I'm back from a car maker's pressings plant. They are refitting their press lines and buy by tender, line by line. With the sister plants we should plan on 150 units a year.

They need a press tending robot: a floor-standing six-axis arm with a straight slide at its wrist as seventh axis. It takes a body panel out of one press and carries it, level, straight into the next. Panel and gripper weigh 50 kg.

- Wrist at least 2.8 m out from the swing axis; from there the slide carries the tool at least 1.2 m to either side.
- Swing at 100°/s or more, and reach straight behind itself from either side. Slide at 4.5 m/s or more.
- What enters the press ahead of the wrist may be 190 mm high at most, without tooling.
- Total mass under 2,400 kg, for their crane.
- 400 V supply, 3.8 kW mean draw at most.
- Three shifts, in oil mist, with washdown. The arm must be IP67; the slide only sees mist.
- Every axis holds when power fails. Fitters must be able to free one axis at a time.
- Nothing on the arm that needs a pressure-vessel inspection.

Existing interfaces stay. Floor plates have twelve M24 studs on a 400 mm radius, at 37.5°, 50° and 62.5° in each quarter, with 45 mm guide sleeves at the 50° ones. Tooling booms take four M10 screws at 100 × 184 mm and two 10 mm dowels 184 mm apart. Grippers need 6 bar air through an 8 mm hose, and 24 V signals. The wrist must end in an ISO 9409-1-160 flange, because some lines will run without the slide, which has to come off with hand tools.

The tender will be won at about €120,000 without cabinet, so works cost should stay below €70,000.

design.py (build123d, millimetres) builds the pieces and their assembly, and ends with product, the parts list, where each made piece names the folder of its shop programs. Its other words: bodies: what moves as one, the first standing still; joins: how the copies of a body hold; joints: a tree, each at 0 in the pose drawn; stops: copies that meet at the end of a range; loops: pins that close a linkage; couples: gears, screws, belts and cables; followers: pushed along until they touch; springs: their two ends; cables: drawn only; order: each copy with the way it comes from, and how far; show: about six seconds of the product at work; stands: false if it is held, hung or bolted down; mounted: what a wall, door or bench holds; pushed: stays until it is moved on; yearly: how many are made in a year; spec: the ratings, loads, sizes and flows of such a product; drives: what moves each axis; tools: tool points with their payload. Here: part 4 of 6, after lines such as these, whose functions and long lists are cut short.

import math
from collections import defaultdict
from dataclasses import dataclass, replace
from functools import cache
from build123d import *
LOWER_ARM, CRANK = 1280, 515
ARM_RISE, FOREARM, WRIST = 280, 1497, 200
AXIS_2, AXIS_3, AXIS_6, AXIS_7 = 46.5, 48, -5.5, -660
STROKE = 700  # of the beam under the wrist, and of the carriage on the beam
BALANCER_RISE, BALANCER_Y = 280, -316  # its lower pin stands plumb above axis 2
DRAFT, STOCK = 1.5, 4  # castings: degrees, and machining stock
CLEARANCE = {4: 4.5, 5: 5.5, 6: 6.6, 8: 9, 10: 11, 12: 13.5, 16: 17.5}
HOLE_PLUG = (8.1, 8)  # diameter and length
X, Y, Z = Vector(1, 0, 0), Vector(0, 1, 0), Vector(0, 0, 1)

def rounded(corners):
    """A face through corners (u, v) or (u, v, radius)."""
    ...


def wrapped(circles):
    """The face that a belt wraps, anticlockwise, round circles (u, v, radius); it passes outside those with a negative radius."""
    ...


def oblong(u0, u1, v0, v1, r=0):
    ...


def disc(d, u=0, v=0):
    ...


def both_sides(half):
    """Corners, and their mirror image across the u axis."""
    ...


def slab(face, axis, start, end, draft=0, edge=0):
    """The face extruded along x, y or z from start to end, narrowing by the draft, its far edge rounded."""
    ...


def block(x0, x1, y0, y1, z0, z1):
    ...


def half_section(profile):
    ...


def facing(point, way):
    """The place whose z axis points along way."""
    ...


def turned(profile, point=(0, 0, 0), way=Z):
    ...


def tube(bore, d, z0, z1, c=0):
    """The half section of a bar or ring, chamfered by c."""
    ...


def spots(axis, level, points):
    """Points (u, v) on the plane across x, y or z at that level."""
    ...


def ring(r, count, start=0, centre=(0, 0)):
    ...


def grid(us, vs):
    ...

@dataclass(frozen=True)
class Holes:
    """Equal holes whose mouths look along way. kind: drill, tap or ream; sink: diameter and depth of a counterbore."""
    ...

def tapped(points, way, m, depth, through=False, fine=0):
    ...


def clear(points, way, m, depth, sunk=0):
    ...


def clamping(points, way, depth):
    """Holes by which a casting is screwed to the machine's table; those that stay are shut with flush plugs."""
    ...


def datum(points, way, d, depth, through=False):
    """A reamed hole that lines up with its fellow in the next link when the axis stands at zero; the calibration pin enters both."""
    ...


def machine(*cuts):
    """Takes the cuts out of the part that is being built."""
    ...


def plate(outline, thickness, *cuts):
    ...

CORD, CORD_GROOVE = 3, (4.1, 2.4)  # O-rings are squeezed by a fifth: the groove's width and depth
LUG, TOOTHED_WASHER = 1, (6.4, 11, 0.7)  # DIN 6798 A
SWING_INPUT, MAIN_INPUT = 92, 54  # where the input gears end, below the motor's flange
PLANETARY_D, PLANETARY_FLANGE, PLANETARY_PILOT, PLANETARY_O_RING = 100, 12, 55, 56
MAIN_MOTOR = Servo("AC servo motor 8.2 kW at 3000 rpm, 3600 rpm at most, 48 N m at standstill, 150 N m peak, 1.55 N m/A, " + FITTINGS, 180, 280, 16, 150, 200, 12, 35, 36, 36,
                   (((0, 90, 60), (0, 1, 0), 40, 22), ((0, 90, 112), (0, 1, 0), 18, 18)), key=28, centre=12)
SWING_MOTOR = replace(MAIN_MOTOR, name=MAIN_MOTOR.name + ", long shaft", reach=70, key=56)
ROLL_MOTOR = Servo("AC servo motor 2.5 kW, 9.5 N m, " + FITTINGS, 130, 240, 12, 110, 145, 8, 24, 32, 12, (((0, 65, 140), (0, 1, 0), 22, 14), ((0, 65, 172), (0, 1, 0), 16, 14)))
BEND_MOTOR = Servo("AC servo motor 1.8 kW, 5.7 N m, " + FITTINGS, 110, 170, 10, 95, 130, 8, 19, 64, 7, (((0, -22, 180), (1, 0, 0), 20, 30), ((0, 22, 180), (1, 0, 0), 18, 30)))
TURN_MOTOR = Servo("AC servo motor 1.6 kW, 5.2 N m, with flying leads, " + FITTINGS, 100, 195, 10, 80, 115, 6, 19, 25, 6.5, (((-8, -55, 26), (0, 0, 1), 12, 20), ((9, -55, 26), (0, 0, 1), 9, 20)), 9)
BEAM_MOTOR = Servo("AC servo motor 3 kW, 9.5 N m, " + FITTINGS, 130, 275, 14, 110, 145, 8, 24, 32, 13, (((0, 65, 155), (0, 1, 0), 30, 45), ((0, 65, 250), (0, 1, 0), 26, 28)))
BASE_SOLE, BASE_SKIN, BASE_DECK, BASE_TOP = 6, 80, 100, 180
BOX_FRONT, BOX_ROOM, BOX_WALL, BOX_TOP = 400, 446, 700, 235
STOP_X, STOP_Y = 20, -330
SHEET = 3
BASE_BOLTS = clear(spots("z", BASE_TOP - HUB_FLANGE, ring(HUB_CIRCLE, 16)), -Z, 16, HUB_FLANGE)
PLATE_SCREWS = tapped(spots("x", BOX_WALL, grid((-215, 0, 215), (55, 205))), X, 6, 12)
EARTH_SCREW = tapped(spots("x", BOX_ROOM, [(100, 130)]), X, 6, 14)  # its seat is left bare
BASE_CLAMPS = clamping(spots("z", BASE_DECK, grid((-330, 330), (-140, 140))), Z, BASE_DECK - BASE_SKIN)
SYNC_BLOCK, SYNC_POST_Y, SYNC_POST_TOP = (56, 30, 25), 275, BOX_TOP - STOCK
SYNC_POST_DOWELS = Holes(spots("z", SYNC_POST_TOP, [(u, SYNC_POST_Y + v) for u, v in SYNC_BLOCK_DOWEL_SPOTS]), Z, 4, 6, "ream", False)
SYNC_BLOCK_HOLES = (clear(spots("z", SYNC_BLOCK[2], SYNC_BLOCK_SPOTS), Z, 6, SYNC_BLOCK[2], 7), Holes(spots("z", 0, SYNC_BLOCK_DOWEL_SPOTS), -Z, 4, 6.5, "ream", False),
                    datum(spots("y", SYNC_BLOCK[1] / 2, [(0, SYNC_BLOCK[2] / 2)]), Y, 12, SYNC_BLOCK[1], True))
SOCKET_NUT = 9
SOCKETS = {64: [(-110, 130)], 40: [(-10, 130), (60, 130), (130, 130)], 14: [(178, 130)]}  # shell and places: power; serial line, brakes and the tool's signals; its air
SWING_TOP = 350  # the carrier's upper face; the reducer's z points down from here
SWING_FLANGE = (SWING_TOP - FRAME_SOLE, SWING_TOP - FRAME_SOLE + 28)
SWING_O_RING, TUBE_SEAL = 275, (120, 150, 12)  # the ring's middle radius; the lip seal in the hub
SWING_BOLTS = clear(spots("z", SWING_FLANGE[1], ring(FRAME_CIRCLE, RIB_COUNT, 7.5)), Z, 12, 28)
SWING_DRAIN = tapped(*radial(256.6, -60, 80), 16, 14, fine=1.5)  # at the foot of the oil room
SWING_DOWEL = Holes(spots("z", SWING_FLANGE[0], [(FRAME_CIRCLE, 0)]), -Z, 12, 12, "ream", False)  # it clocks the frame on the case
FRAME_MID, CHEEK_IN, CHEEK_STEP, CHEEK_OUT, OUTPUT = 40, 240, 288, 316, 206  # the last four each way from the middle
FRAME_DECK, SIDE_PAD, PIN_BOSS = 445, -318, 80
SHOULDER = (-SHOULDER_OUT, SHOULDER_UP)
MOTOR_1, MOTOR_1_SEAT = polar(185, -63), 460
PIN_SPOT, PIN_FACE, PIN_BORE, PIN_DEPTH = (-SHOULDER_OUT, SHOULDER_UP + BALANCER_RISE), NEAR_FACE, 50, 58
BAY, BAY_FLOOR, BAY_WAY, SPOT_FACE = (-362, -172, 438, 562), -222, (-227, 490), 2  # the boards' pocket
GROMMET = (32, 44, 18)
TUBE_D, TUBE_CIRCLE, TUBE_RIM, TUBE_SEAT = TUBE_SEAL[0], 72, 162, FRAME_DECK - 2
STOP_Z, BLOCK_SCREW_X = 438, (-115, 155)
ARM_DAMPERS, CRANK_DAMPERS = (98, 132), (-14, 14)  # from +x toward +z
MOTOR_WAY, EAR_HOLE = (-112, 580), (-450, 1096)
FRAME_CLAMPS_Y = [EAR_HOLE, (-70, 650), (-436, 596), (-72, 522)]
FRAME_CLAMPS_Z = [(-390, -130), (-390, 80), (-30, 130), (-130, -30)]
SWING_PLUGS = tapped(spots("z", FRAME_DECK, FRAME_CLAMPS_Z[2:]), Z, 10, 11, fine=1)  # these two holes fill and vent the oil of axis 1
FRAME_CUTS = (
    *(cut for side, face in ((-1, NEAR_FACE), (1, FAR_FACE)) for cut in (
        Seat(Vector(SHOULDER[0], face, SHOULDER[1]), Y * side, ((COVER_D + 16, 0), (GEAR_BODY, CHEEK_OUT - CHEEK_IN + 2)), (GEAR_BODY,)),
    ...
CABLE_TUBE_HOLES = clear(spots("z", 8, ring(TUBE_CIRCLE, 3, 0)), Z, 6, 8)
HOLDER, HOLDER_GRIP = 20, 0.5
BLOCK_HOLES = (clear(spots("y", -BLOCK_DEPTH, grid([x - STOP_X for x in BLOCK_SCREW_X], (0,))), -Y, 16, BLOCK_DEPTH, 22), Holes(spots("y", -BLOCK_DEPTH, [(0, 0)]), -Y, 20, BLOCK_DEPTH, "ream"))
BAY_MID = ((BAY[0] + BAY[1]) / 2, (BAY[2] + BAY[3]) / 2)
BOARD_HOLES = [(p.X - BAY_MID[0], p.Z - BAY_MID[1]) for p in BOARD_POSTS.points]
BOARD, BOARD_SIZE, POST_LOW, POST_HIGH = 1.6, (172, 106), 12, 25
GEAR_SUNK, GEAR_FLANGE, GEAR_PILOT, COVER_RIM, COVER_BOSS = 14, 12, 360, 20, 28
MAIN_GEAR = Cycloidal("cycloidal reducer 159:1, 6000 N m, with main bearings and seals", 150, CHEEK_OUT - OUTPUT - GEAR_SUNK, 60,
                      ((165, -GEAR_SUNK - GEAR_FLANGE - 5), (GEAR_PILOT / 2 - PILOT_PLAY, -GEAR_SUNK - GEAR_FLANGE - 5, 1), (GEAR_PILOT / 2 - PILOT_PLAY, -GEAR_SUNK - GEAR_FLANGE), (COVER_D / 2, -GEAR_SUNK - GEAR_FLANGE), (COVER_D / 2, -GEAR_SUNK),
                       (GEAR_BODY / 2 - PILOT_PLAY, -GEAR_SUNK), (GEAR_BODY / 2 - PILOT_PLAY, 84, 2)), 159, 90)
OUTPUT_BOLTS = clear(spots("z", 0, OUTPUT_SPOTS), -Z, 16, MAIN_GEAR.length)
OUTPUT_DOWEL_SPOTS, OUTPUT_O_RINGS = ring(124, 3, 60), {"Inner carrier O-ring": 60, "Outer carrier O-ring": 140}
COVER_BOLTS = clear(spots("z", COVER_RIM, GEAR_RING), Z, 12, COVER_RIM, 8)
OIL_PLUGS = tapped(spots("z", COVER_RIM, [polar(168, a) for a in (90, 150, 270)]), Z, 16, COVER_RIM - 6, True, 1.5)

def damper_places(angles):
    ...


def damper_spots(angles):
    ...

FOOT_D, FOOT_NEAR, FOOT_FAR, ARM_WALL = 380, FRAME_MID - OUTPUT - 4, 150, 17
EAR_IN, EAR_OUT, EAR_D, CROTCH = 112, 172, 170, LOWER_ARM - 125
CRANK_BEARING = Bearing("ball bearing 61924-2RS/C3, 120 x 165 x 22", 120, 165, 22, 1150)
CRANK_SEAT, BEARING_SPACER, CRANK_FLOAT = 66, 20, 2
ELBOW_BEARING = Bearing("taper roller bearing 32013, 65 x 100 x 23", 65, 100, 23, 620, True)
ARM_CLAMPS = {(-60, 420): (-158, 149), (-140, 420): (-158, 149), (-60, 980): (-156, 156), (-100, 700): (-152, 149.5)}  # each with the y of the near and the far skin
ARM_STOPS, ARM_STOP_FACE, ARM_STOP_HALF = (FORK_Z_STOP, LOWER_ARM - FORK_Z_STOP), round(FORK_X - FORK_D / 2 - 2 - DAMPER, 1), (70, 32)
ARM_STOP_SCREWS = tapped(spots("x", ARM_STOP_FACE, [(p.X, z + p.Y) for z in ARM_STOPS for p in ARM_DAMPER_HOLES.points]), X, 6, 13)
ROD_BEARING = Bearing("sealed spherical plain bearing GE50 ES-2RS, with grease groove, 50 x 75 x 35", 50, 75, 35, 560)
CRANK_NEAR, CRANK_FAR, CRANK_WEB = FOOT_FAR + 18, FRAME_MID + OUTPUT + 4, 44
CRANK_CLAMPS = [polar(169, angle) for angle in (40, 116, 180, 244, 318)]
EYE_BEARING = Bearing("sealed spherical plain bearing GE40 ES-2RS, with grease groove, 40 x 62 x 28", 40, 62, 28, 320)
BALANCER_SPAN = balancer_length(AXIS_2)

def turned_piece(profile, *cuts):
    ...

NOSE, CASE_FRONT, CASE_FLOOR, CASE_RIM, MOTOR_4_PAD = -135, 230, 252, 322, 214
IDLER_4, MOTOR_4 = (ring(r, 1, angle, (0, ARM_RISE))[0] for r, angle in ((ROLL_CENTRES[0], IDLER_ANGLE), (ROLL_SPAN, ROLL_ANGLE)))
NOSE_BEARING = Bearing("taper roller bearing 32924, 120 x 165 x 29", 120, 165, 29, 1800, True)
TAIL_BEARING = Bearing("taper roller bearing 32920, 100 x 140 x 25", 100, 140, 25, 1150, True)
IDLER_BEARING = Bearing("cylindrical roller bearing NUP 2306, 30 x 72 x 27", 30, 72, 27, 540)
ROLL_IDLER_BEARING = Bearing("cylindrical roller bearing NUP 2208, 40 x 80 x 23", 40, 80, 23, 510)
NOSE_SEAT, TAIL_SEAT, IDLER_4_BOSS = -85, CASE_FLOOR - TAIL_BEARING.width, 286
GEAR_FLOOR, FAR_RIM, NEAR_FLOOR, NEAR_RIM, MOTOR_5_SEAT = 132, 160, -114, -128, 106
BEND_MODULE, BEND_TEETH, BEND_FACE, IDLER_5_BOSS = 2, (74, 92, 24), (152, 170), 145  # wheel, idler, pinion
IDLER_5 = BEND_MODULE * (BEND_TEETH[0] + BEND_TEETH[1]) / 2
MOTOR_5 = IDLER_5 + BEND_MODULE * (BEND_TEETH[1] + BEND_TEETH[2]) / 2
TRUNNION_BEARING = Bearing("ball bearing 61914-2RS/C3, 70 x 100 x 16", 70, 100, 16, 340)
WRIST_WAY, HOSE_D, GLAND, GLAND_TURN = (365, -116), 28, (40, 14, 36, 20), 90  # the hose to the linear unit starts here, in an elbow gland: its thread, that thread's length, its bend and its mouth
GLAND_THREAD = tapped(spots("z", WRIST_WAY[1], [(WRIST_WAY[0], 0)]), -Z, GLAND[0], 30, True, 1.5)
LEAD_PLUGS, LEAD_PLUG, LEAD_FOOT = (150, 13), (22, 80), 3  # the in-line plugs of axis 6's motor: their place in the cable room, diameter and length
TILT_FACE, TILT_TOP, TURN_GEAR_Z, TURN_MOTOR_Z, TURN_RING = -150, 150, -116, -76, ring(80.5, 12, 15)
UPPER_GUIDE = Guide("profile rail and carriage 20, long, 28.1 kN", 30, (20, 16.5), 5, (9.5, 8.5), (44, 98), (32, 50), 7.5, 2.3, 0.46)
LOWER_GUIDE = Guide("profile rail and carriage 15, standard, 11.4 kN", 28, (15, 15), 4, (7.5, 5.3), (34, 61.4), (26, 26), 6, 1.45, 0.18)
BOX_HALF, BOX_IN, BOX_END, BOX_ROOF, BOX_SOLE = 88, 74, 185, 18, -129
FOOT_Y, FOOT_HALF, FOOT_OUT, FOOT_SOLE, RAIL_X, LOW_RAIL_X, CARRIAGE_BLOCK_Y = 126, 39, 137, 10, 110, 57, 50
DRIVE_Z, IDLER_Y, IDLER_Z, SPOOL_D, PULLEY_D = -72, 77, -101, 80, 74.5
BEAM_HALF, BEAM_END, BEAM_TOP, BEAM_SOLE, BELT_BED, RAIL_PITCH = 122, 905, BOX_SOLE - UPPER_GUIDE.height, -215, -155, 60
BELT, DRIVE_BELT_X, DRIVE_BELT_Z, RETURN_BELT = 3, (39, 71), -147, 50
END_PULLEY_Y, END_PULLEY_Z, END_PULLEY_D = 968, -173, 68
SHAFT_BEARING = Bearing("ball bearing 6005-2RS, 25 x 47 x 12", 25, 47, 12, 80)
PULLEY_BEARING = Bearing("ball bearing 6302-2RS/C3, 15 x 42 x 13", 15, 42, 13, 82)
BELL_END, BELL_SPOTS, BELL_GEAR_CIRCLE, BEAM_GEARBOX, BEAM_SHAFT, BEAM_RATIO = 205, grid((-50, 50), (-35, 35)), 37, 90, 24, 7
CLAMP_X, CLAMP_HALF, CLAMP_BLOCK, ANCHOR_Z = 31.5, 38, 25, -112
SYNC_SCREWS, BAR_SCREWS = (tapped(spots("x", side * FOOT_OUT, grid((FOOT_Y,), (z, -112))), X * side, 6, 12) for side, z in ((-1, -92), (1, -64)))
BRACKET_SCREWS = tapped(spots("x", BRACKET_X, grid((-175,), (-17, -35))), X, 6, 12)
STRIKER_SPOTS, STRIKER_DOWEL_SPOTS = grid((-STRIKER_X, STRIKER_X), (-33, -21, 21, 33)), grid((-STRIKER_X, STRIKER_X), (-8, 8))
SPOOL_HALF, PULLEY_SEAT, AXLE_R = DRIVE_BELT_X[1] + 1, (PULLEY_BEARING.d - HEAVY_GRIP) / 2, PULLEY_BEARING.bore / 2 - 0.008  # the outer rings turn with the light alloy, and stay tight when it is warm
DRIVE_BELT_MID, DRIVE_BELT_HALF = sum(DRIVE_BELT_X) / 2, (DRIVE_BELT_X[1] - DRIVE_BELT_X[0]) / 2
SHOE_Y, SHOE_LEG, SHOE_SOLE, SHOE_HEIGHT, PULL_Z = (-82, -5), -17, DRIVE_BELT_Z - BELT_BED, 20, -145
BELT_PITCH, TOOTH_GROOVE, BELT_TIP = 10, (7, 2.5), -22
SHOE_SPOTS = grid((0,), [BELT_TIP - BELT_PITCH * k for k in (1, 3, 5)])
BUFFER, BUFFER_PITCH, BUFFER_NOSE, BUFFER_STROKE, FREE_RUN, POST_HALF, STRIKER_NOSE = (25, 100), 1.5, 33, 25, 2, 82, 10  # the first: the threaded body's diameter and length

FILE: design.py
RAIL_END, LOW_RAIL_END = (math.ceil(STROKE + FREE_RUN + BUFFER_STROKE + y + guide.block[1] / 2) + 2 for y, guide in ((FOOT_Y, UPPER_GUIDE), (CARRIAGE_BLOCK_Y, LOWER_GUIDE)))
STOP_BLOCK, STOP_BLOCK_Y = (136, 75, 42), STROKE + FREE_RUN + POST_HALF + BUFFER_NOSE
STOP_BLOCK_HOLES = clear(spots("z", STOP_BLOCK[2], grid((-55, 55), (12, 63))), Z, 8, STOP_BLOCK[2], 12)
STOP_BLOCK_DOWELS, BUFFER_DOWEL = Holes(spots("z", STOP_BLOCK[2], grid((-55, 55), (STOP_BLOCK[1] / 2,))), Z, 12, STOP_BLOCK[2], "ream"), 45
TROUGH_HALF, TROUGH_FLOOR, BEAM_WEB, BUFFER_Z = 37, -184, 12, -167  # the trough under the return belt, in which the striker runs
BEAM_STOP, BEAM_STOP_Y, BEAM_BUFFER_Y = (72, 86, 34), 815, STROKE + FREE_RUN + STRIKER_NOSE + BUFFER_NOSE
BEAM_STOP_HOLES = clear(spots("z", BEAM_STOP[2], grid((-25, 25), (73,))), Z, 8, BEAM_STOP[2], 10)
BEAM_STOP_DOWELS = Holes(spots("z", BEAM_STOP[2], grid((-17, 17), (54,))), Z, 12, BEAM_STOP[2], "ream")
GUIDE_Y, GUIDE_HALF, GUIDE_SCREW_X, PORT = 690, 75, 107, (82, -174)


def rail_spots(end):
    count = int((end - 10) // RAIL_PITCH)
    return [RAIL_PITCH * k for k in range(-count, count + 1)]


def at_both_ends(holes, y, level):
    return spots("z", level, [(p.X, side * (y + p.Y)) for side in (-1, 1) for p in holes.points])


RAIL_SCREWS = tapped(spots("z", BEAM_TOP, grid((-RAIL_X, RAIL_X), rail_spots(RAIL_END))), Z, UPPER_GUIDE.screw, 10, True)
LOW_RAIL_SCREWS = tapped(spots("z", BEAM_SOLE, grid((-LOW_RAIL_X, LOW_RAIL_X), rail_spots(LOW_RAIL_END))), -Z, LOWER_GUIDE.screw, 10, True)
STOP_SEATS = tuple(cut for level, way, wall, y, bolts, pins in ((BEAM_SOLE, -Z, 10, STOP_BLOCK_Y, STOP_BLOCK_HOLES, STOP_BLOCK_DOWELS), (TROUGH_FLOOR - BEAM_WEB, -Z, BEAM_WEB, BEAM_STOP_Y, BEAM_STOP_HOLES, BEAM_STOP_DOWELS))
                   for cut in (tapped(at_both_ends(bolts, y, level), way, 8, wall, True), Holes(at_both_ends(pins, y, level), way, pins.d, wall, "ream")))
GUIDE_SCREWS = tapped(spots("z", BEAM_SOLE, grid((GUIDE_SCREW_X,), [s * GUIDE_Y + y for s in (-1, 1) for y in (-50, 50)])), -Z, 5, 8, True)
SHELF_Z = -190
SHELF_SCREWS = tapped(spots("x", -BEAM_HALF, grid([s * GUIDE_Y + y for s in (-1, 1) for y in (-50, 50)], (SHELF_Z,))), -X, 5, 5, True)
ZERO_7 = datum(spots("x", -BEAM_HALF, [(FOOT_Y, SHELF_Z)]), -X, 6, 5, True)
BEAM_PORTS = tuple(tapped(spots("y", s * BEAM_END, grid((-PORT[0], PORT[0]), (PORT[1],))), Y * s, 12, 27) for s in (-1, 1))
BEAM_HOLES = (RAIL_SCREWS, LOW_RAIL_SCREWS, *STOP_SEATS, GUIDE_SCREWS, SHELF_SCREWS, ZERO_7)


def beam_section(stock=0):
    """The extrusion's outline and hollows in x and z, with stock on the rails' seats."""
    half = [(TROUGH_HALF, TROUGH_FLOOR), (TROUGH_HALF, BELT_BED), (73, BELT_BED), (73, -162), (94, -162), (94, BEAM_TOP + stock), (BEAM_HALF, BEAM_TOP + stock), (BEAM_HALF, BEAM_SOLE), (68, BEAM_SOLE), (68, BEAM_SOLE - stock), (42, BEAM_SOLE - stock), (42, TROUGH_FLOOR - BEAM_WEB)]
    half = [c for c in half if stock or c[0] != 68]
    outline = half + [(-x, z) for x, z in reversed(half)]
    inner = [(43, -161), (67, -161), (67, -167), (71, -171), (71, -181), (79, -189), (79, -210), (70, -210), (70, -205), (47, -205), (47, -191), (43, -191)]
    outer = [(93, -169), (117, -169), (117, -207), (85, -207), (85, -189), (93, -181)]
    return outline, [[(s * x, z) for x, z in hollow] for hollow in (inner, outer) for s in (-1, 1)]


def make_beam():
    outline, hollows = beam_section()
    with BuildPart() as beam:
        extrude(Plane.XZ * (rounded(outline) - [rounded(h) for h in hollows]), amount=BEAM_END, both=True)
        machine(*BEAM_HOLES, *BEAM_PORTS)
    return beam.part


@cache
def make_rail(guide, end):
    with BuildPart() as rail:
        extrude(guide.section(), amount=end, both=True)
        machine(Holes(spots("z", guide.rail[1], grid((0,), rail_spots(end))), Z, CLEARANCE[guide.screw], guide.rail[1], sink=guide.sink))
    return rail.part


@cache
def make_rail_block(guide):
    width, length = guide.block
    with BuildPart() as part:
        add(block(-width / 2, width / 2, -length / 2, length / 2, 4.5, guide.height))
        extrude(guide.section(0.05), amount=length, both=True, mode=Mode.SUBTRACT)
        machine(guide.threads)
    return part.part


def make_buffer():
    """Its body lies below z = 0, behind a fixed stop; the plunger is drawn in one with it"""
    (m, length), stop = BUFFER, BUFFER_NOSE - BUFFER_STROKE
    with BuildPart() as buffer:
        revolve(half_section([(0, -length), (m / 2, -length, 1), (m / 2, 0), (4, 0), (4, BUFFER_NOSE - 7), (8, BUFFER_NOSE - 7), (8, BUFFER_NOSE, 1), (0, BUFFER_NOSE)]), axis=Axis.Z)
        extrude((disc(m - 2) & oblong(-m, m, -9.5, 9.5)) - disc(16.5), amount=stop)
    return buffer.part


STOP_BLOCK_THREAD = tapped(spots("y", 0, [(0, 18)]), -Y, BUFFER[0], STOP_BLOCK[1], True, BUFFER_PITCH)
BEAM_STOP_THREADS = tapped(spots("y", 0, grid((-17, 17), (BUFFER_Z - TROUGH_FLOOR,))), -Y, BUFFER[0], BEAM_BUFFER_Y + BUFFER[1] - BEAM_STOP_Y + 3, fine=BUFFER_PITCH)


def make_stop_block():
    """It lies across the beam's underside, behind the chain, and holds the carriage's buffer"""
    return plate(oblong(-STOP_BLOCK[0] / 2, STOP_BLOCK[0] / 2, 0, STOP_BLOCK[1]), STOP_BLOCK[2], STOP_BLOCK_HOLES, STOP_BLOCK_DOWELS, STOP_BLOCK_THREAD)


def make_beam_stop():
    """It lies in the beam's trough, under the return belt, and holds the beam's two buffers"""
    return plate(oblong(-BEAM_STOP[0] / 2, BEAM_STOP[0] / 2, 0, BEAM_STOP[1]), BEAM_STOP[2], BEAM_STOP_HOLES, BEAM_STOP_DOWELS, BEAM_STOP_THREADS)


STRIKER, STRIKER_WING, STRIKER_NECK, STRIKER_BRIDGE, STRIKER_GROOVE = (175, 80, 50), 12, TROUGH_HALF - 1.5, 23, (54, 12)
STRIKER_HOLES = (clear(spots("z", STRIKER_WING, STRIKER_SPOTS), Z, 6, STRIKER_WING), Holes(spots("z", STRIKER_WING, STRIKER_DOWEL_SPOTS), Z, 8, STRIKER_WING, "ream"))


def striker_bar():
    return block(-STRIKER[0] / 2, STRIKER[0] / 2, -STRIKER[1] / 2, STRIKER[1] / 2, 0, STRIKER[2])


def make_striker():
    """It bridges the housing's sole between the spools, and its z points down; the return belt passes in its groove, and its nose hangs in the beam's trough."""
    width, length, height = STRIKER
    with BuildPart() as striker:
        add(striker_bar())
        for turn in (Rot(0, 0, 0), Rot(0, 0, 180)):
            add([turn * block(STRIKER_NECK, width, -length, length, STRIKER_WING, height), turn * block(-width, width, STRIKER_NOSE, length, STRIKER_BRIDGE, height)], mode=Mode.SUBTRACT)
        add(block(-STRIKER_GROOVE[0] / 2, STRIKER_GROOVE[0] / 2, -length, length, 0, STRIKER_GROOVE[1]), mode=Mode.SUBTRACT)
        machine(*STRIKER_HOLES)
    return striker.part


# Six teeth of the return belt lie in a grooved plate, which is screwed metal to metal on an anchor or post with a channel for the belt
CLAMP_PLATE, END_CLAMP, ANCHOR_HEIGHT, BELT_BACK = 9, 6, 39, END_PULLEY_Z + END_PULLEY_D / 2 + BELT
CLAMP_SPOTS, CLAMP_SPAN, CHANNEL_HALF = grid((-CLAMP_X, CLAMP_X), (0,)), (-50, CLAMP_BLOCK / 2), RETURN_BELT / 2 + 0.5
CLAMP_GROOVES, GROOVE_HALF = [CLAMP_SPAN[0] + BELT_PITCH * (k + 0.6) for k in range(6)], CHANNEL_HALF + 1
CLAMP_THREADS = tapped(spots("z", CLAMP_PLATE, CLAMP_SPOTS), Z, 8, CLAMP_PLATE, True)
CARRIAGE_TOP, CARRIAGE_SOLE, CARRIAGE_HALF, CARRIAGE_PLATE = BEAM_SOLE - LOWER_GUIDE.height, -303, 76, 15
CLAMP_POST = END_PULLEY_Z - END_PULLEY_D / 2 - CARRIAGE_TOP
CLAMP_POST_HOLES = clear(spots("z", CLAMP_POST, CLAMP_SPOTS), Z, 8, CLAMP_POST)
POST_DOWEL_SPOTS = grid((0,), (-50, 50))
POST_DOWELS = Holes(spots("z", 0, POST_DOWEL_SPOTS), -Z, 12, 12, "ream", False)


def clamp_bar(low, high, span=CLAMP_SPAN):
    return block(-CLAMP_HALF, CLAMP_HALF, *span, low, high)


def make_belt_clamp():
    with BuildPart() as clamp:
        add(clamp_bar(0, CLAMP_PLATE))
        add([slab(oblong(-GROOVE_HALF, GROOVE_HALF, y - TOOTH_GROOVE[0] / 2, y + TOOTH_GROOVE[0] / 2, 3), "z", CLAMP_PLATE - TOOTH_GROOVE[1], CLAMP_PLATE) for y in CLAMP_GROOVES], mode=Mode.SUBTRACT)
        machine(CLAMP_THREADS)
    return clamp.part


ANCHOR_FOOT = BOX_SOLE - BELT_BACK - 0.2  # it reaches in under the housing's end wall
ANCHOR_HOLES = (clear(spots("z", ANCHOR_HEIGHT, CLAMP_SPOTS), Z, 8, ANCHOR_HEIGHT + BELT), clear(spots("y", CLAMP_BLOCK / 2, grid((-12, 12), (ANCHOR_Z - BELT_BACK,))), Y, 8, CLAMP_BLOCK))


def make_belt_anchor():
    with BuildPart() as anchor:
        add(clamp_bar(-BELT, ANCHOR_HEIGHT))
        add([block(-50, 50, -60, -CLAMP_BLOCK / 2, ANCHOR_FOOT, 50), block(-CHANNEL_HALF, CHANNEL_HALF, -60, 20, -BELT, 0)], mode=Mode.SUBTRACT)
        machine(*ANCHOR_HOLES)
    return anchor.part


def make_clamp_post():
    with BuildPart() as post:
        add(clamp_bar(0, CLAMP_POST, (-POST_HALF, POST_HALF)))
        add(block(-CHANNEL_HALF, CHANNEL_HALF, -POST_HALF, POST_HALF, CLAMP_POST - BELT, CLAMP_POST), mode=Mode.SUBTRACT)
        machine(CLAMP_POST_HOLES, POST_DOWELS)
    return post.part


END_CLAMP_HOLES = clear(spots("z", END_CLAMP, SHOE_SPOTS), Z, 5, END_CLAMP)


def make_belt_end_clamp():
    return plate(oblong(-DRIVE_BELT_HALF, DRIVE_BELT_HALF, SHOE_Y[0], BELT_TIP, 3), END_CLAMP, END_CLAMP_HOLES)


CARRIAGE_UNDER = CARRIAGE_TOP - CARRIAGE_PLATE
CARRIAGE_BLOCKS = grid((-LOW_RAIL_X, LOW_RAIL_X), (-CARRIAGE_BLOCK_Y, CARRIAGE_BLOCK_Y))
CARRIAGE_SCREWS = clear(spots("z", CARRIAGE_UNDER, [(x + u, y + v) for x, y in CARRIAGE_BLOCKS for u, v in LOWER_GUIDE.spots]), -Z, LOWER_GUIDE.screw, CARRIAGE_PLATE)
CARRIAGE_CLAMP = clear(spots("z", CARRIAGE_UNDER, CLAMP_SPOTS), -Z, 8, CARRIAGE_PLATE)
TOOL_BLOCK, TOOL_BLOCK_X, CHAIN_SCREW_Y, CHAIN_SCREW_Z = (36, 60, 30), -58, 20, -249  # the gripper's air and signals end in this block, under the carriage
TOOL_BLOCK_HOLES = clear(spots("z", TOOL_BLOCK[2], grid((10,), (-23, 23))), Z, 5, TOOL_BLOCK[2])
TOOL_BLOCK_SCREWS = tapped(spots("z", CARRIAGE_UNDER, [(TOOL_BLOCK_X + p.X, p.Y) for p in TOOL_BLOCK_HOLES.points]), -Z, 5, CARRIAGE_PLATE, True)
CHAIN_SCREWS = tapped(spots("x", -CARRIAGE_HALF, grid((-CHAIN_SCREW_Y, CHAIN_SCREW_Y), (CHAIN_SCREW_Z,))), -X, 5, 10)
CARRIAGE_COVER_SCREWS = tapped(spots("x", -CARRIAGE_HALF, grid((-84, 84), (CARRIAGE_SOLE + 7,))), -X, 5, 10)
CARRIAGE_JIG = (CARRIAGE_COVER_SCREWS, CARRIAGE_SCREWS, CARRIAGE_CLAMP, TOOL_BLOCK_SCREWS, CHAIN_SCREWS, Holes(spots("z", CARRIAGE_UNDER, [(TOOL_BLOCK_X, 0)]), -Z, 20, CARRIAGE_PLATE),
                Holes(spots("z", CARRIAGE_UNDER, POST_DOWEL_SPOTS), -Z, 12, CARRIAGE_PLATE, "ream"))
CARRIAGE_HOLES = (tapped(spots("z", CARRIAGE_SOLE, grid((-50, 50), (-92, 92))), -Z, 10, 14, True),
                  Holes(spots("z", CARRIAGE_SOLE, grid((0,), (-92, 92))), -Z, 10, 14, "ream"))  # the tooling boom's bolts and dowels


def carriage_section(stock=0):
    half = [(78, CARRIAGE_TOP + stock), (84, CARRIAGE_SOLE + 14), (106, CARRIAGE_SOLE + 14), (106, CARRIAGE_SOLE - stock), (74, CARRIAGE_SOLE - stock), (69, CARRIAGE_UNDER)]
    return half + [(-y, z) for y, z in reversed(half)]


def make_carriage():
    with BuildPart() as carriage:
        extrude(Plane.YZ * rounded(carriage_section()), amount=CARRIAGE_HALF, both=True)
        machine(*CARRIAGE_HOLES, *CARRIAGE_JIG)
    return carriage.part


TOOL_SOCKETS, TOOL_SOCKET_Z = ((18, -14), (14, 14)), 19  # diameter and place


def make_carriage_cover():
    """It closes the carriage's side round the tool block's sockets."""
    half = [(CARRIAGE_UNDER - 4, 80, 2), (CARRIAGE_SOLE + 14, 92, 3), (CARRIAGE_SOLE + 14, 106, 2), (CARRIAGE_SOLE + 1, 106, 2)]
    outline = rounded([(y, z, r) for z, y, r in both_sides(half)]) - [disc(d + 2, -y, CARRIAGE_UNDER - TOOL_SOCKET_Z) for d, y in TOOL_SOCKETS]
    return plate(outline, SHEET, clear(spots("z", SHEET, [(p.Y, p.Z) for p in CARRIAGE_COVER_SCREWS.points]), Z, 5, SHEET))


def make_tool_block():
    """The lines come in from the carriage, at z = 0; the gripper's plugs go on at the side."""
    length, width, height = TOOL_BLOCK
    with BuildPart() as part:
        extrude(oblong(-length / 2, length / 2, -width / 2, width / 2, 3), amount=height)
        add([turned(tube(d - 6, d, 0, 10), (-length / 2, y, TOOL_SOCKET_Z), -X) for d, y in TOOL_SOCKETS])
        machine(TOOL_BLOCK_HOLES)
    return part.part


# The end fork's y starts at the beam's end
FORK_BASE, FORK_TIP, FORK_Z, FORK_PRONG = 20, 93, (-205, -157), (30, 46)
GUARD_X, GUARD_Z, GUARD_WIDTH, GUARD_HEIGHT, GUARD_PITCH, UNIT_HALF = 114, -176, 44, 34, 16, 1095
AXLE_Y = END_PULLEY_Y - BEAM_END
PRONG_MID = sum(FORK_PRONG) / 2
FORK_BOLTS = clear(spots("y", FORK_BASE, grid((-PORT[0], PORT[0]), (PORT[1],))), Y, 12, FORK_BASE, 13)
GUARD_SCREWS = clear(spots("y", 0, [(s * GUARD_X + u, GUARD_Z) for s in (-1, 1) for u in (-GUARD_PITCH / 2, GUARD_PITCH / 2)]), -Y, 6, FORK_BASE, 7)
TENSION_SCREWS = clear(spots("y", FORK_TIP, grid((-PRONG_MID, PRONG_MID), (END_PULLEY_Z,))), Y, 6, 18)
EAR_X = (96, GUARD_X + GUARD_WIDTH / 2)  # the ears stand across the rails' ends, and keep the blocks on them if a belt breaks
LUG_X, LUG_Z = (DRIVE_BELT_MID - 12, DRIVE_BELT_MID + 12), BELT_BED + SHOE_HEIGHT
PULL_SCREWS = clear(spots("y", FORK_BASE, grid((-DRIVE_BELT_MID, DRIVE_BELT_MID), (PULL_Z,))), Y, 8, FORK_BASE)
AXLE_SLOT = (AXLE_Y - 14, AXLE_Y + 14, END_PULLEY_Z - 7.55, END_PULLEY_Z + 7.55)


def fork_outline():
    half = [(0, GUARD_X + GUARD_WIDTH / 2), (FORK_BASE, GUARD_X + GUARD_WIDTH / 2), (FORK_BASE, FORK_PRONG[1], 9), (FORK_TIP, FORK_PRONG[1]), (FORK_TIP, FORK_PRONG[0]), (FORK_BASE, FORK_PRONG[0], 9)]
    return rounded([(v, u, *r) for u, v, *r in both_sides(half)])


def make_end_fork():
    with BuildPart() as fork:
        add(slab(fork_outline(), "z", *FORK_Z))
        add([block(*sorted(side * x for x in span), 0, FORK_BASE, FORK_Z[1], LUG_Z) for side in (-1, 1) for span in (LUG_X, EAR_X)])
        add(slab(oblong(*AXLE_SLOT, 6), "x", -60, 60), mode=Mode.SUBTRACT)
        machine(FORK_BOLTS, GUARD_SCREWS, TENSION_SCREWS, PULL_SCREWS)
    return fork.part


GUARD_LENGTH, GUARD_EDGE = UNIT_HALF - BEAM_END - FORK_BASE, 8
GUARD_THREADS = tapped(spots("y", 0, grid((-GUARD_PITCH / 2, GUARD_PITCH / 2), (0,))), -Y, 6, 16)


def guard_outline():
    w, tip = GUARD_WIDTH / 2, GUARD_LENGTH
    half = [(0, w, 9), (24, w, 9), (32, w - 4, 9), (tip - 46, w - 4, 9), (tip - 38, w, 9), (tip, w, 14)]
    return rounded([(v, u, *r) for u, v, *r in both_sides(half)])


def make_guard():
    with BuildPart() as guard:
        add(slab(guard_outline(), "z", -GUARD_HEIGHT / 2, GUARD_HEIGHT / 2))
        fillet(guard.edges().filter_by(Plane.XY), GUARD_EDGE)
        machine(GUARD_THREADS)
    return guard.part


PULLEY_HALF = RETURN_BELT / 2 + 3
PULLEY_FLOOR = PULLEY_HALF - PULLEY_BEARING.width
END_PULLEY = [(PULLEY_SEAT, -PULLEY_HALF, 0.5), (38, -PULLEY_HALF), (38, 2 - PULLEY_HALF), (END_PULLEY_D / 2, 2 - PULLEY_HALF), (END_PULLEY_D / 2, PULLEY_HALF - 2), (38, PULLEY_HALF - 2), (38, PULLEY_HALF), (PULLEY_SEAT, PULLEY_HALF, 0.5),
              (PULLEY_SEAT, PULLEY_FLOOR), (17.5, PULLEY_FLOOR), (17.5, -PULLEY_FLOOR), (PULLEY_SEAT, -PULLEY_FLOOR)]
PULLEY_AXLE = tube(0, 2 * AXLE_R, -FORK_PRONG[1], FORK_PRONG[1], 1)
PULLEY_AXLE_THREADS = tapped(spots("y", 7.5, grid((0,), (-PRONG_MID, PRONG_MID))), Y, 6, 15, True)


def make_end_pulley():
    return turned_piece(END_PULLEY)


def make_pulley_axle():
    return turned_piece(PULLEY_AXLE, PULLEY_AXLE_THREADS)


CHAIN_X, CHAIN_R, CHAIN_END, CHAIN_DEPTH, CHAIN_Z, CHAIN_LINK, CHAIN_PLATE = 33, 141, 1035, 30, (-257, -217), 26, 3


def make_cable_chain():
    def track(less):
        return wrapped([(CHAIN_X, side * (CHAIN_END - CHAIN_R), CHAIN_R - less) for side in (-1, 1)])
    outer, notch = track(0).outer_wire(), track(3).outer_wire()
    links = round(outer.length / CHAIN_LINK)
    rim = [wire.position_at((k + t) / links) for k in range(links) for wire, t in ((notch, 0), (outer, 0.12), (outer, 0.88))]
    with BuildPart() as chain:
        add(slab(rounded([(p.X, p.Y) for p in rim]) - track(CHAIN_DEPTH), "z", *CHAIN_Z))
        add(slab(track(7), "z", CHAIN_Z[0] + CHAIN_PLATE, CHAIN_Z[1] - CHAIN_PLATE), mode=Mode.SUBTRACT)
        add(Pos(CHAIN_X + CHAIN_R, -AXIS_7, 0) * block(-CHAIN_DEPTH - 1, -7, -18, 18, LINE_Z, 0), mode=Mode.SUBTRACT)  # the lines enter between the chains' fixed ends
    return chain.part


CHAIN_END_HOLES = clear(spots("z", CHAIN_PLATE, grid((-CHAIN_SCREW_Y, CHAIN_SCREW_Y), (0,))), Z, 5, CHAIN_PLATE)
LINE_Z = CHAIN_SCREW_Z + 13


def make_chain_end():
    """The end bracket of both chains, with a window for their lines."""
    return plate(oblong(-30, 30, -4.5, 28, 3) - oblong(-13, 13, 7, 23, 3), CHAIN_PLATE, CHAIN_END_HOLES)


GUIDE_BEND, CHAIN_BED = 3, CHAIN_Z[0] - SHEET / 2
GUIDE_PATH = [(GUIDE_SCREW_X - 12, BEAM_SOLE - SHEET / 2), (128, BEAM_SOLE - SHEET / 2), (128, CHAIN_BED), (CHAIN_X + CHAIN_R + 4, CHAIN_BED), (CHAIN_X + CHAIN_R + 4, -206)]  # the sheet's middle


def make_chain_guide():
    (x0, z0), (x1, _), (_, z1), (x2, _), (_, z2) = GUIDE_PATH
    t, small, large = SHEET / 2, GUIDE_BEND, GUIDE_BEND + SHEET
    section = [(x0, z0 + t), (x1 + t, z0 + t, large), (x1 + t, z1 + t, small), (x2 - t, z1 + t, small), (x2 - t, z2), (x2 + t, z2), (x2 + t, z1 - t, large), (x1 - t, z1 - t, large), (x1 - t, z0 - t, small), (x0, z0 - t)]
    with BuildPart() as guide:
        extrude(Plane.XZ * rounded(section), amount=GUIDE_HALF, both=True)
        machine(clear(spots("z", BEAM_SOLE, grid((GUIDE_SCREW_X,), (-50, 50))), Z, 5, SHEET))
    return guide.part


SHELF_PATH = [(-BEAM_HALF - SHEET / 2, SHELF_Z + 10), (-BEAM_HALF - SHEET / 2, CHAIN_BED), (-84, CHAIN_BED)]


def make_chain_shelf():
    (x0, z0), (_, z1), (x1, _) = SHELF_PATH
    t = SHEET / 2
    section = [(x0 - t, z0), (x0 - t, z1 - t, GUIDE_BEND + SHEET), (x1, z1 - t), (x1, z1 + t), (x0 + t, z1 + t, GUIDE_BEND), (x0 + t, z0)]
    with BuildPart() as shelf:
        extrude(Plane.XZ * rounded(section), amount=GUIDE_HALF, both=True)
        machine(clear(spots("x", x0 - t, grid((-50, 50), (SHELF_Z,))), -X, 5, SHEET))
    return shelf.part


CHAIN_BAR, BAR_HALF, BRACKET = 6, 15, 4
HOSE_CLAMP, HOSE_CLAMP_PITCH, HOSE_CLAMP_SPOT = (59, 30, 42), 40, (180, -24)  # DIN 3015-1, group 4: length, width and height
HOSE_CLAMP_HOLES = clear(spots("z", HOSE_CLAMP[2], ring(HOSE_CLAMP_PITCH / 2, 2)), Z, 6, HOSE_CLAMP[2])
BAR_THREADS = (tapped(spots("z", CHAIN_BAR, [(p.Y, p.Z) for p in CHAIN_SCREWS.points]), Z, 5, CHAIN_BAR, True),
               tapped(spots("z", CHAIN_BAR, ring(HOSE_CLAMP_PITCH / 2, 2, 0, HOSE_CLAMP_SPOT)), Z, 6, CHAIN_BAR, True))
SYNC_HOLE = datum(spots("z", CHAIN_BAR, [(FOOT_Y, SHELF_Z)]), Z, 6, CHAIN_BAR, True)


def side_holes(threads, thickness):
    return clear(spots("z", thickness, [(p.Y, p.Z) for p in threads.points]), Z, threads.d, thickness)


def make_chain_bar():
    """Its head carries the hose clamp. It is cranked under the bell, so that the chains start from the housing's middle."""
    near, far, (y, z) = FOOT_Y - BAR_HALF, FOOT_Y + BAR_HALF, HOSE_CLAMP_SPOT
    head = [(far, -80, 20), (y + 2 * BAR_HALF, z - BAR_HALF, 5), (y + 2 * BAR_HALF, z + BAR_HALF, 5), (y - 2 * BAR_HALF, z + BAR_HALF, 10), (near, -48, 20)]
    outline = rounded([(near, -126, 20), (-30, -205, 10), (-30, -255, 5), (30, -255, 5), (30, -222, 10), (far, -160, 20), *head])
    return plate(outline, CHAIN_BAR, side_holes(BAR_SCREWS, CHAIN_BAR), *BAR_THREADS)


def make_sync_bar():
    return plate(oblong(FOOT_Y - BAR_HALF, FOOT_Y + BAR_HALF, -206, -82, 5), CHAIN_BAR, side_holes(SYNC_SCREWS, CHAIN_BAR), SYNC_HOLE)


BRACKET_HOLE, BRACKET_BORE, BRACKET_SPOTS = (-258, 20), 78, grid((-30, 30), (-40, 40)) + grid((-52, 52), (0,))
BRACKET_OUTLINE = [(-167, -8, 4), (-192, -8, 4), (-192, 72, 5), (-324, 72, 5), (-324, -38, 5), (-200, -38, 10), (-190, -44, 10), (-167, -44, 4)]


def make_connector_bracket():
    """It takes the connector of the user's tooling."""
    holes = clear(spots("z", BRACKET, [(BRACKET_HOLE[0] + u, BRACKET_HOLE[1] + v) for u, v in BRACKET_SPOTS]), Z, 6, BRACKET)
    return plate(rounded(BRACKET_OUTLINE) - disc(BRACKET_BORE, *BRACKET_HOLE), BRACKET, side_holes(BRACKET_SCREWS, BRACKET), holes)


def make_hose_clamp():
    length, width, height = HOSE_CLAMP
    with BuildPart() as clamp:
        extrude(oblong(-length / 2, length / 2, -width / 2, width / 2, 4), amount=height)
        add(slab(disc(HOSE_D, 0, height / 2), "y", -width, width), mode=Mode.SUBTRACT)
        machine(HOSE_CLAMP_HOLES)
    return clamp.part


HOME = Location()
AT_SHOULDER = Pos(SHOULDER[0], 0, SHOULDER[1])
AT_LOWER = AT_SHOULDER * Rot(0, -AXIS_2, 0)
AT_CRANK = AT_SHOULDER * Rot(0, -AXIS_3, 0)
AT_ROD = Pos((AT_CRANK * Pos(CRANK, 0, 0)).position) * Rot(0, -AXIS_2, 0)
AT_UPPER = Pos((AT_LOWER * Pos(0, 0, LOWER_ARM)).position) * Rot(0, -AXIS_3, 0)
AT_TUBE = AT_UPPER * facing((0, 0, ARM_RISE), X)
AT_WRIST = AT_UPPER * Pos(-FOREARM, 0, ARM_RISE)
AT_TILT = Pos(AT_WRIST.position)
AT_UNIT = AT_TILT * Pos(0, 0, -WRIST) * Rot(0, 0, AXIS_6)
AT_BEAM = AT_UNIT * Pos(0, AXIS_7, 0)
AT_CARRIAGE = AT_BEAM * Pos(0, AXIS_7, 0)
AT_CAN = Pos(AT_UPPER.position + Y * BALANCER_Y) * Rot(0, math.degrees(math.atan2(PIN_SPOT[0] - AT_UPPER.position.X, PIN_SPOT[1] - AT_UPPER.position.Z)), 0)
AT_FOOT_EYE = AT_CAN * Pos(0, 0, BALANCER_SPAN) * Rot(0, 180, 0)
AT_SWING = facing((0, 0, SWING_TOP), -Z)
AT_BAY = facing((BAY_MID[0], BAY_FLOOR, BAY_MID[1]), -Y)
AT_PLATE = facing((BOX_WALL, 0, 0), X)
AT_EARTH = EARTH_SCREW.seats()[0] * Rot(0, 0, 180)
AT_STOP = Plane((STOP_X, SIDE_PAD - 1, STOP_Z), x_dir=-Z, z_dir=-Y).location
AT_MOTOR_1 = Pos(*MOTOR_1, MOTOR_1_SEAT) * Rot(0, 0, 90)
AT_MOTOR_4 = AT_UPPER * facing((MOTOR_4_PAD - PLANETARY_FLANGE, *MOTOR_4), -X)
AT_IDLER_4 = AT_UPPER * facing((IDLER_4_BOSS, *IDLER_4), X)
AT_MOTOR_5 = AT_WRIST * facing((MOTOR_5, MOTOR_5_SEAT, 0), -Y)
AT_IDLER_5 = AT_WRIST * facing((IDLER_5, IDLER_5_BOSS, 0), Y)
AT_MOTOR_6 = AT_TILT * Pos(0, 0, TURN_MOTOR_Z)
AT_SHAFT = AT_UNIT * facing((0, 0, DRIVE_Z), X)
AT_MOTOR_7 = AT_SHAFT * Pos(0, 0, BELL_END + BEAM_GEARBOX)
AT_HOSE_CLAMP = AT_UNIT * facing((FOOT_OUT + CHAIN_BAR, *HOSE_CLAMP_SPOT), X)
AT_GLAND = AT_WRIST * GLAND_THREAD.seats()[0] * Rot(0, 0, -GLAND_TURN)
AT_LEAD_PLUGS = AT_WRIST * facing((LEAD_PLUGS[0], NEAR_FLOOR, 0), -Y)
AT_SPOOLS = [AT_UNIT * facing((0, y, IDLER_Z), X) for y in (-IDLER_Y, IDLER_Y)]
AT_FORKS = [AT_BEAM * Rot(0, 0, a) * Pos(0, BEAM_END, 0) for a in (0, 180)]
AT_PULLEYS = [fork * Plane((0, AXLE_Y, END_PULLEY_Z), x_dir=-Z, z_dir=X).location for fork in AT_FORKS]


def up(z):
    return Pos(0, 0, z)


def point(place, x=0, y=0, z=0):
    return [round(v, 3) for v in (place * Pos(x, y, z)).position]


def direction(place, way=Z):
    return [round(v, 6) for v in (place * Pos(way)).position - place.position]


# ---------------------------------------------------------------- build sheet: what goes where, on which body, in which order
# Screws, studs and slotted nuts are set in thread locker, which also seals those that enter an oil room; the covers of the gears of axes 4 and 5 lie on
# flange sealant; gears and large bearings that are listed as pressed are shrunk on warm. None of these is a piece or a join here
PLACES, BODIES, JOINS, SCREWS = defaultdict(list), defaultdict(list), [], set()

MOTORS = {"Swing motor": SWING_MOTOR, "Main motor": MAIN_MOTOR, "Roll motor": ROLL_MOTOR, "Bend motor": BEND_MOTOR, "Turn motor": TURN_MOTOR, "Beam motor": BEAM_MOTOR}
BEARINGS = {"Crank bearing": CRANK_BEARING, "Rod bearing": ROD_BEARING, "Elbow bearing": ELBOW_BEARING, "Eye bearing": EYE_BEARING, "Nose bearing": NOSE_BEARING, "Tail bearing": TAIL_BEARING,
            "Idler bearing": IDLER_BEARING, "Roll idler bearing": ROLL_IDLER_BEARING, "Trunnion bearing": TRUNNION_BEARING, "Shaft bearing": SHAFT_BEARING, "Pulley bearing": PULLEY_BEARING}


def last(name, back=0):
    return f"{name}-{len(PLACES[name]) - back}"


def put(body, name, *places, way=Z, travel=120, **joins):
    """One step: copies of a piece come from way, in the axes of their place, and are joined to the copies named."""
    copies = []
    for place in places:
        PLACES[name].append(place)
        copies.append(last(name))
    BODIES[body] += copies
    JOINS.extend([copy, other, how] for how, others in joins.items() for other in ([others] if isinstance(others, str) else others) for copy in copies)
    return {"put": copies, "from": direction(places[0], way), "travel": travel}


def together(first, *others):
    """The parts of one bought unit."""
    return {**first, "put": [copy for step in (first, *others) for copy in step["put"]]}


def aside(name, steps, place, way=Z, travel=200):
    return [{"group": name, "steps": steps}, {"put": ["@" + name], "from": direction(place, way), "travel": travel}]


def screws(body, m, length, place, seats, grade=""):
    size = f"M{m}x{length} {grade}".strip()
    SCREWS.add(size)
    return put(body, f"Screw {size}", *(place * seat for seat in seats), travel=length + 5)


def screws_from_the_side(body, m, length, place, seats, grade=""):
    """Screws round a shaft whose line is blocked further out: each is laid in sideways."""
    for seat in seats:
        yield screws(body, m, length, place, [seat], grade) | {"path": [direction(place * seat, Z * (length + 45)), direction(place, Vector(seat.position.X, seat.position.Y, 0))]}


def dowels(body, name, place, holes, into, depth=0):
    """They are pressed to the holes' floor, or to that depth."""
    return put(body, name, *(place * seat for seat in holes.seats(-(depth or holes.depth))), travel=(depth or holes.depth) + 10, press=into)


def hole_plugs(body, place, into, *rows):
    """Each row: the mouths of clamping holes, and the way they look."""
    for points, way in rows:
        yield dowels(body, "Hole plug", place, clamping(points, way, HOLE_PLUG[1]), into)


def shoulder_screws(body, *places):
    return put(body, "Shoulder screw", *places, travel=40)


def bearing(name, outer_body, inner_body, place, way=Z, travel=60, seat=(), shaft=()):
    return together(put(outer_body, name + " outer ring", place, way=way, travel=travel, press=seat), put(inner_body, name + " inner ring", place, press=shaft))


def motor(name, body, axis, place):
    return together(put(body, name + " case", place), put(f"rotor {axis}", name + " rotor", place),
                    *(put(body, f"{name} {part}", place) for part in ("stator", "brake", "resolver")))


def geared_motor(name, body, axis, place, gear, bolted=0):
    """A motor with its reducer's input gear pressed on, built aside; bolted: how far below the flange its centre screw bears."""
    steps = [motor(name, body, axis, place), put(f"rotor {axis}", gear, place, way=-Z, travel=80, press=last(name + " rotor"))]
    if bolted:
        steps.append(screws(f"rotor {axis}", MOTORS[name].centre, 45, place, [facing((0, 0, -bolted), -Z)], "12.9"))
    return aside(f"motor {axis}", steps, place, travel=115)


def build_base():
    yield put("base", "Base", HOME)
    yield from hole_plugs("base", HOME, "Base-1", (BASE_CLAMPS.points, Z))
    post = Pos(0, SYNC_POST_Y, SYNC_POST_TOP)
    yield dowels("base", "Sync dowel", HOME, SYNC_POST_DOWELS, "Base-1")
    yield put("base", "Sync block", post, travel=20)
    yield screws("base", 6, 30, post, SYNC_BLOCK_HOLES[0].seats())
    swing = [together(put("base", "Swing reducer hub", AT_SWING), put("base", "Swing reducer gears", AT_SWING), put("frame", "Swing reducer case", AT_SWING)),
             put("frame", "Oil plug", AT_SWING * SWING_DRAIN.seats()[0], travel=20),
             put("base", "Tube seal", AT_SWING * up(SWING_TOP - BASE_TOP + 6 - TUBE_SEAL[2]), travel=30, press="Swing reducer hub-1"),
             put("frame", "Swing O-ring", AT_SWING * up(SWING_FLANGE[0] + CORD_GROOVE[1] / 2), way=-Z, travel=20), dowels("frame", "Flange dowel", AT_SWING, SWING_DOWEL, "Swing reducer case-1"),
             put("frame", "Frame", HOME), screws("frame", 12, 50, AT_SWING, SWING_BOLTS.seats())]
    yield from aside("frame", swing, HOME)
    yield screws("base", 16, 65, HOME, BASE_BOLTS.seats())
    yield put("base", "Earth lug", AT_EARTH, travel=30)
    yield put("base", "Toothed washer", AT_EARTH * up(LUG), travel=30)
    yield screws("base", 6, 12, HOME, EARTH_SCREW.seats(LUG + TOOTHED_WASHER[2]))
    plate = [put("base", "Connector plate", AT_PLATE)]
    for name, d in (("Power", 64), ("Signal", 40)):
        plate += [put("base", name + " socket", *(AT_PLATE * Pos(u, v, 0) for u, v in SOCKETS[d]), travel=40),
                  put("base", name + " socket nut", *(AT_PLATE * Pos(u, v, -SOCKET_NUT) for u, v in SOCKETS[d]), way=-Z, travel=40)]
    air = AT_PLATE * Pos(*SOCKETS[14][0], 0)
    plate += [put("base", "Air inlet", air, travel=40), put("base", "Air inlet nut", air * up(-4), way=-Z, travel=30)]
    yield from aside("connectors", plate, AT_PLATE)
    yield screws("base", 6, 12, HOME, PLATE_SCREWS.seats(SHEET))
    yield put("frame", "Tube O-ring", up(TUBE_SEAT - CORD_GROOVE[1] / 2), travel=20)
    yield put("frame", "Cable tube", up(TUBE_SEAT), travel=320)
    yield screws("frame", 6, 20, up(TUBE_SEAT), CABLE_TUBE_HOLES.seats())
    yield put("frame", "Tube holder", up(TUBE_SEAT - HOLDER), travel=40, press="Cable tube-1")
    yield put("frame", "Small plug", *SWING_PLUGS.seats(), travel=20)
    cheeks = [(spots("y", FRAME_MID + side * (CHEEK_OUT + STOCK), FRAME_CLAMPS_Y[1:]), side * Y) for side in (-1, 1)]
    yield from hole_plugs("frame", HOME, "Frame-1", (spots("z", FRAME_DECK, FRAME_CLAMPS_Z[:2]), Z), *cheeks)
    yield from geared_motor("Swing motor", "frame", 1, AT_MOTOR_1, "Swing input gear", SWING_INPUT)
    yield screws("frame", 12, 35, AT_MOTOR_1, SWING_MOTOR.seats())
    yield put("frame", "Stop dowel", AT_STOP * up(-21), press="Frame-1")
    yield put("stop pin", "Stop pin", AT_STOP)
    yield put("frame", "Side block", Pos(STOP_X, SIDE_PAD, STOP_Z), way=-Y)
    yield screws("frame", 16, 55, Pos(STOP_X, SIDE_PAD, STOP_Z), BLOCK_HOLES[0].seats(), "12.9")
    yield put("frame", "Cable seal", facing((BAY_WAY[0], BAY_FLOOR + GROMMET[2] + 2, BAY_WAY[1]), -Y), travel=90, press="Frame-1")
    yield put("frame", "Cable grommet", *(facing((MOTOR_WAY[0], FRAME_MID + side * (CHEEK_OUT - GROMMET[2]), MOTOR_WAY[1]), side * Y) for side in (-1, 1)), travel=90, press="Frame-1")
    level = 0
    for post, board in ((POST_LOW, "Measurement board"), (POST_HIGH, "Brake release board")):
        yield put("frame", f"Standoff {post}", *(AT_BAY * Pos(u, v, level) for u, v in BOARD_HOLES), travel=70)
        yield put("frame", board, AT_BAY * up(level + post), travel=70)
        level += post + BOARD
    yield screws("frame", 4, 8, AT_BAY, [Pos(u, v, level) for u, v in BOARD_HOLES])


def dampers(body, place, angles):
    yield put(body, "Damper", *(place * at for at in damper_places(angles)), travel=30)
    yield shoulder_screws(body, *(place * Pos(u, v, 0) for u, v in damper_spots(angles)))


def build_lower_arm():
    journal = AT_LOWER * facing((0, FOOT_FAR - CRANK_SEAT, 0), Y)
    yield put("lower arm", "Lower arm", AT_LOWER)
    yield from hole_plugs("lower arm", AT_LOWER, "Lower arm-1", *((tuple(Vector(x, skin[k], z) for (x, z), skin in ARM_CLAMPS.items()), way) for k, way in enumerate((-Y, Y))))
    yield put("lower arm", "Arm holder", AT_LOWER * up(CROTCH - HOLDER - 8), travel=60, press="Lower arm-1")
    yield put("lower arm", "Sealing cap 120", journal * up(-16), press="Lower arm-1")
    crank = [put("crank", "Crank", AT_CRANK), *hole_plugs("crank", AT_CRANK, "Crank-1", (spots("y", CRANK_FAR - CRANK_WEB, CRANK_CLAMPS), -Y)),
             bearing("Crank bearing", "lower arm", "crank", journal * up(CRANK_BEARING.width + BEARING_SPACER), way=-Z, travel=90, shaft="Crank-1"),
             put("crank", "Bearing spacer", journal * up(CRANK_BEARING.width), way=-Z, travel=60), bearing("Crank bearing", "lower arm", "crank", journal, way=-Z, shaft="Crank-1")]
    yield from aside("crank", crank, AT_CRANK, way=Y, travel=400)
    yield put("crank", "Sealing cap 35", AT_CRANK * facing((0, CRANK_FAR - 13, 0), Y), travel=30, press="Crank-1")
    yield from dampers("lower arm", AT_LOWER * facing((0, FOOT_NEAR, 0), -Y), ARM_DAMPERS)
    yield from dampers("crank", AT_CRANK * facing((0, CRANK_FAR, 0), Y), CRANK_DAMPERS)
    yield put("lower arm", "Arm damper", *(AT_LOWER * facing((ARM_STOP_FACE, 0, z), X) for z in ARM_STOPS), travel=30)
    yield shoulder_screws("lower arm", *(AT_LOWER * seat for seat in ARM_STOP_SCREWS.seats()))


def build_shoulder_drive(axis, body, link, side, dowel_holes):
    inward = facing((0, FRAME_MID + side * (CHEEK_OUT - GEAR_SUNK), 0), -side * Y)
    cover = AT_SHOULDER * facing((0, FRAME_MID + side * (CHEEK_OUT + GEAR_FLANGE), 0), side * Y)
    unit = [together(put("frame", "Main reducer case", AT_SHOULDER * inward), put(body, "Main reducer carrier", link * inward), put(body, "Main reducer gears", link * inward)),
            put(body, "Sealing cap 60", link * inward * up(MAIN_GEAR.length - 12), travel=30, press=last("Main reducer carrier")),
            *(put(body, name, link * inward * up(MAIN_GEAR.length - CORD_GROOVE[1] / 2), travel=20) for name in OUTPUT_O_RINGS)]
    yield dowels(body, "Carrier dowel", link, dowel_holes, body.capitalize() + "-1")
    yield from aside(f"reducer {axis}", unit, AT_SHOULDER * inward, way=-Z, travel=120)
    yield screws(body, 16, 120, link * inward, OUTPUT_BOLTS.seats(), "12.9")
    yield put("frame", "O-ring", cover * up(-CORD_GROOVE[1] / 2), travel=20)
    yield put("frame", "Gear cover", cover, travel=40)
    yield screws("frame", 12, 45, cover, COVER_BOLTS.seats())
    yield put("frame", "Oil plug", *(cover * seat for seat in OIL_PLUGS.seats()), travel=20)
    yield from geared_motor("Main motor", "frame", axis, cover * up(COVER_BOSS) * Rot(0, 0, 90 - 90 * side), "Main input gear", MAIN_INPUT)
    yield screws("frame", 12, 35, cover * up(COVER_BOSS), MAIN_MOTOR.seats())


def idler(body, housing, name, kind, place, low, turn):
    steps = [put(body, name, place * up(low) * Rot(0, 0, turn)), bearing(kind + " bearing", body, housing, place, seat=last(name)),
             put(body, kind + " circlip", place * up(BEARINGS[kind + " bearing"].width), travel=30)]
    return aside(body, steps, place, travel=70)


def meshing(angle, teeth, mate_turn, mate_teeth):
    """The turn of a gear that lies at angle from its mate."""
    return angle + 180 + 180 / teeth + (angle - mate_turn) * mate_teeth / teeth
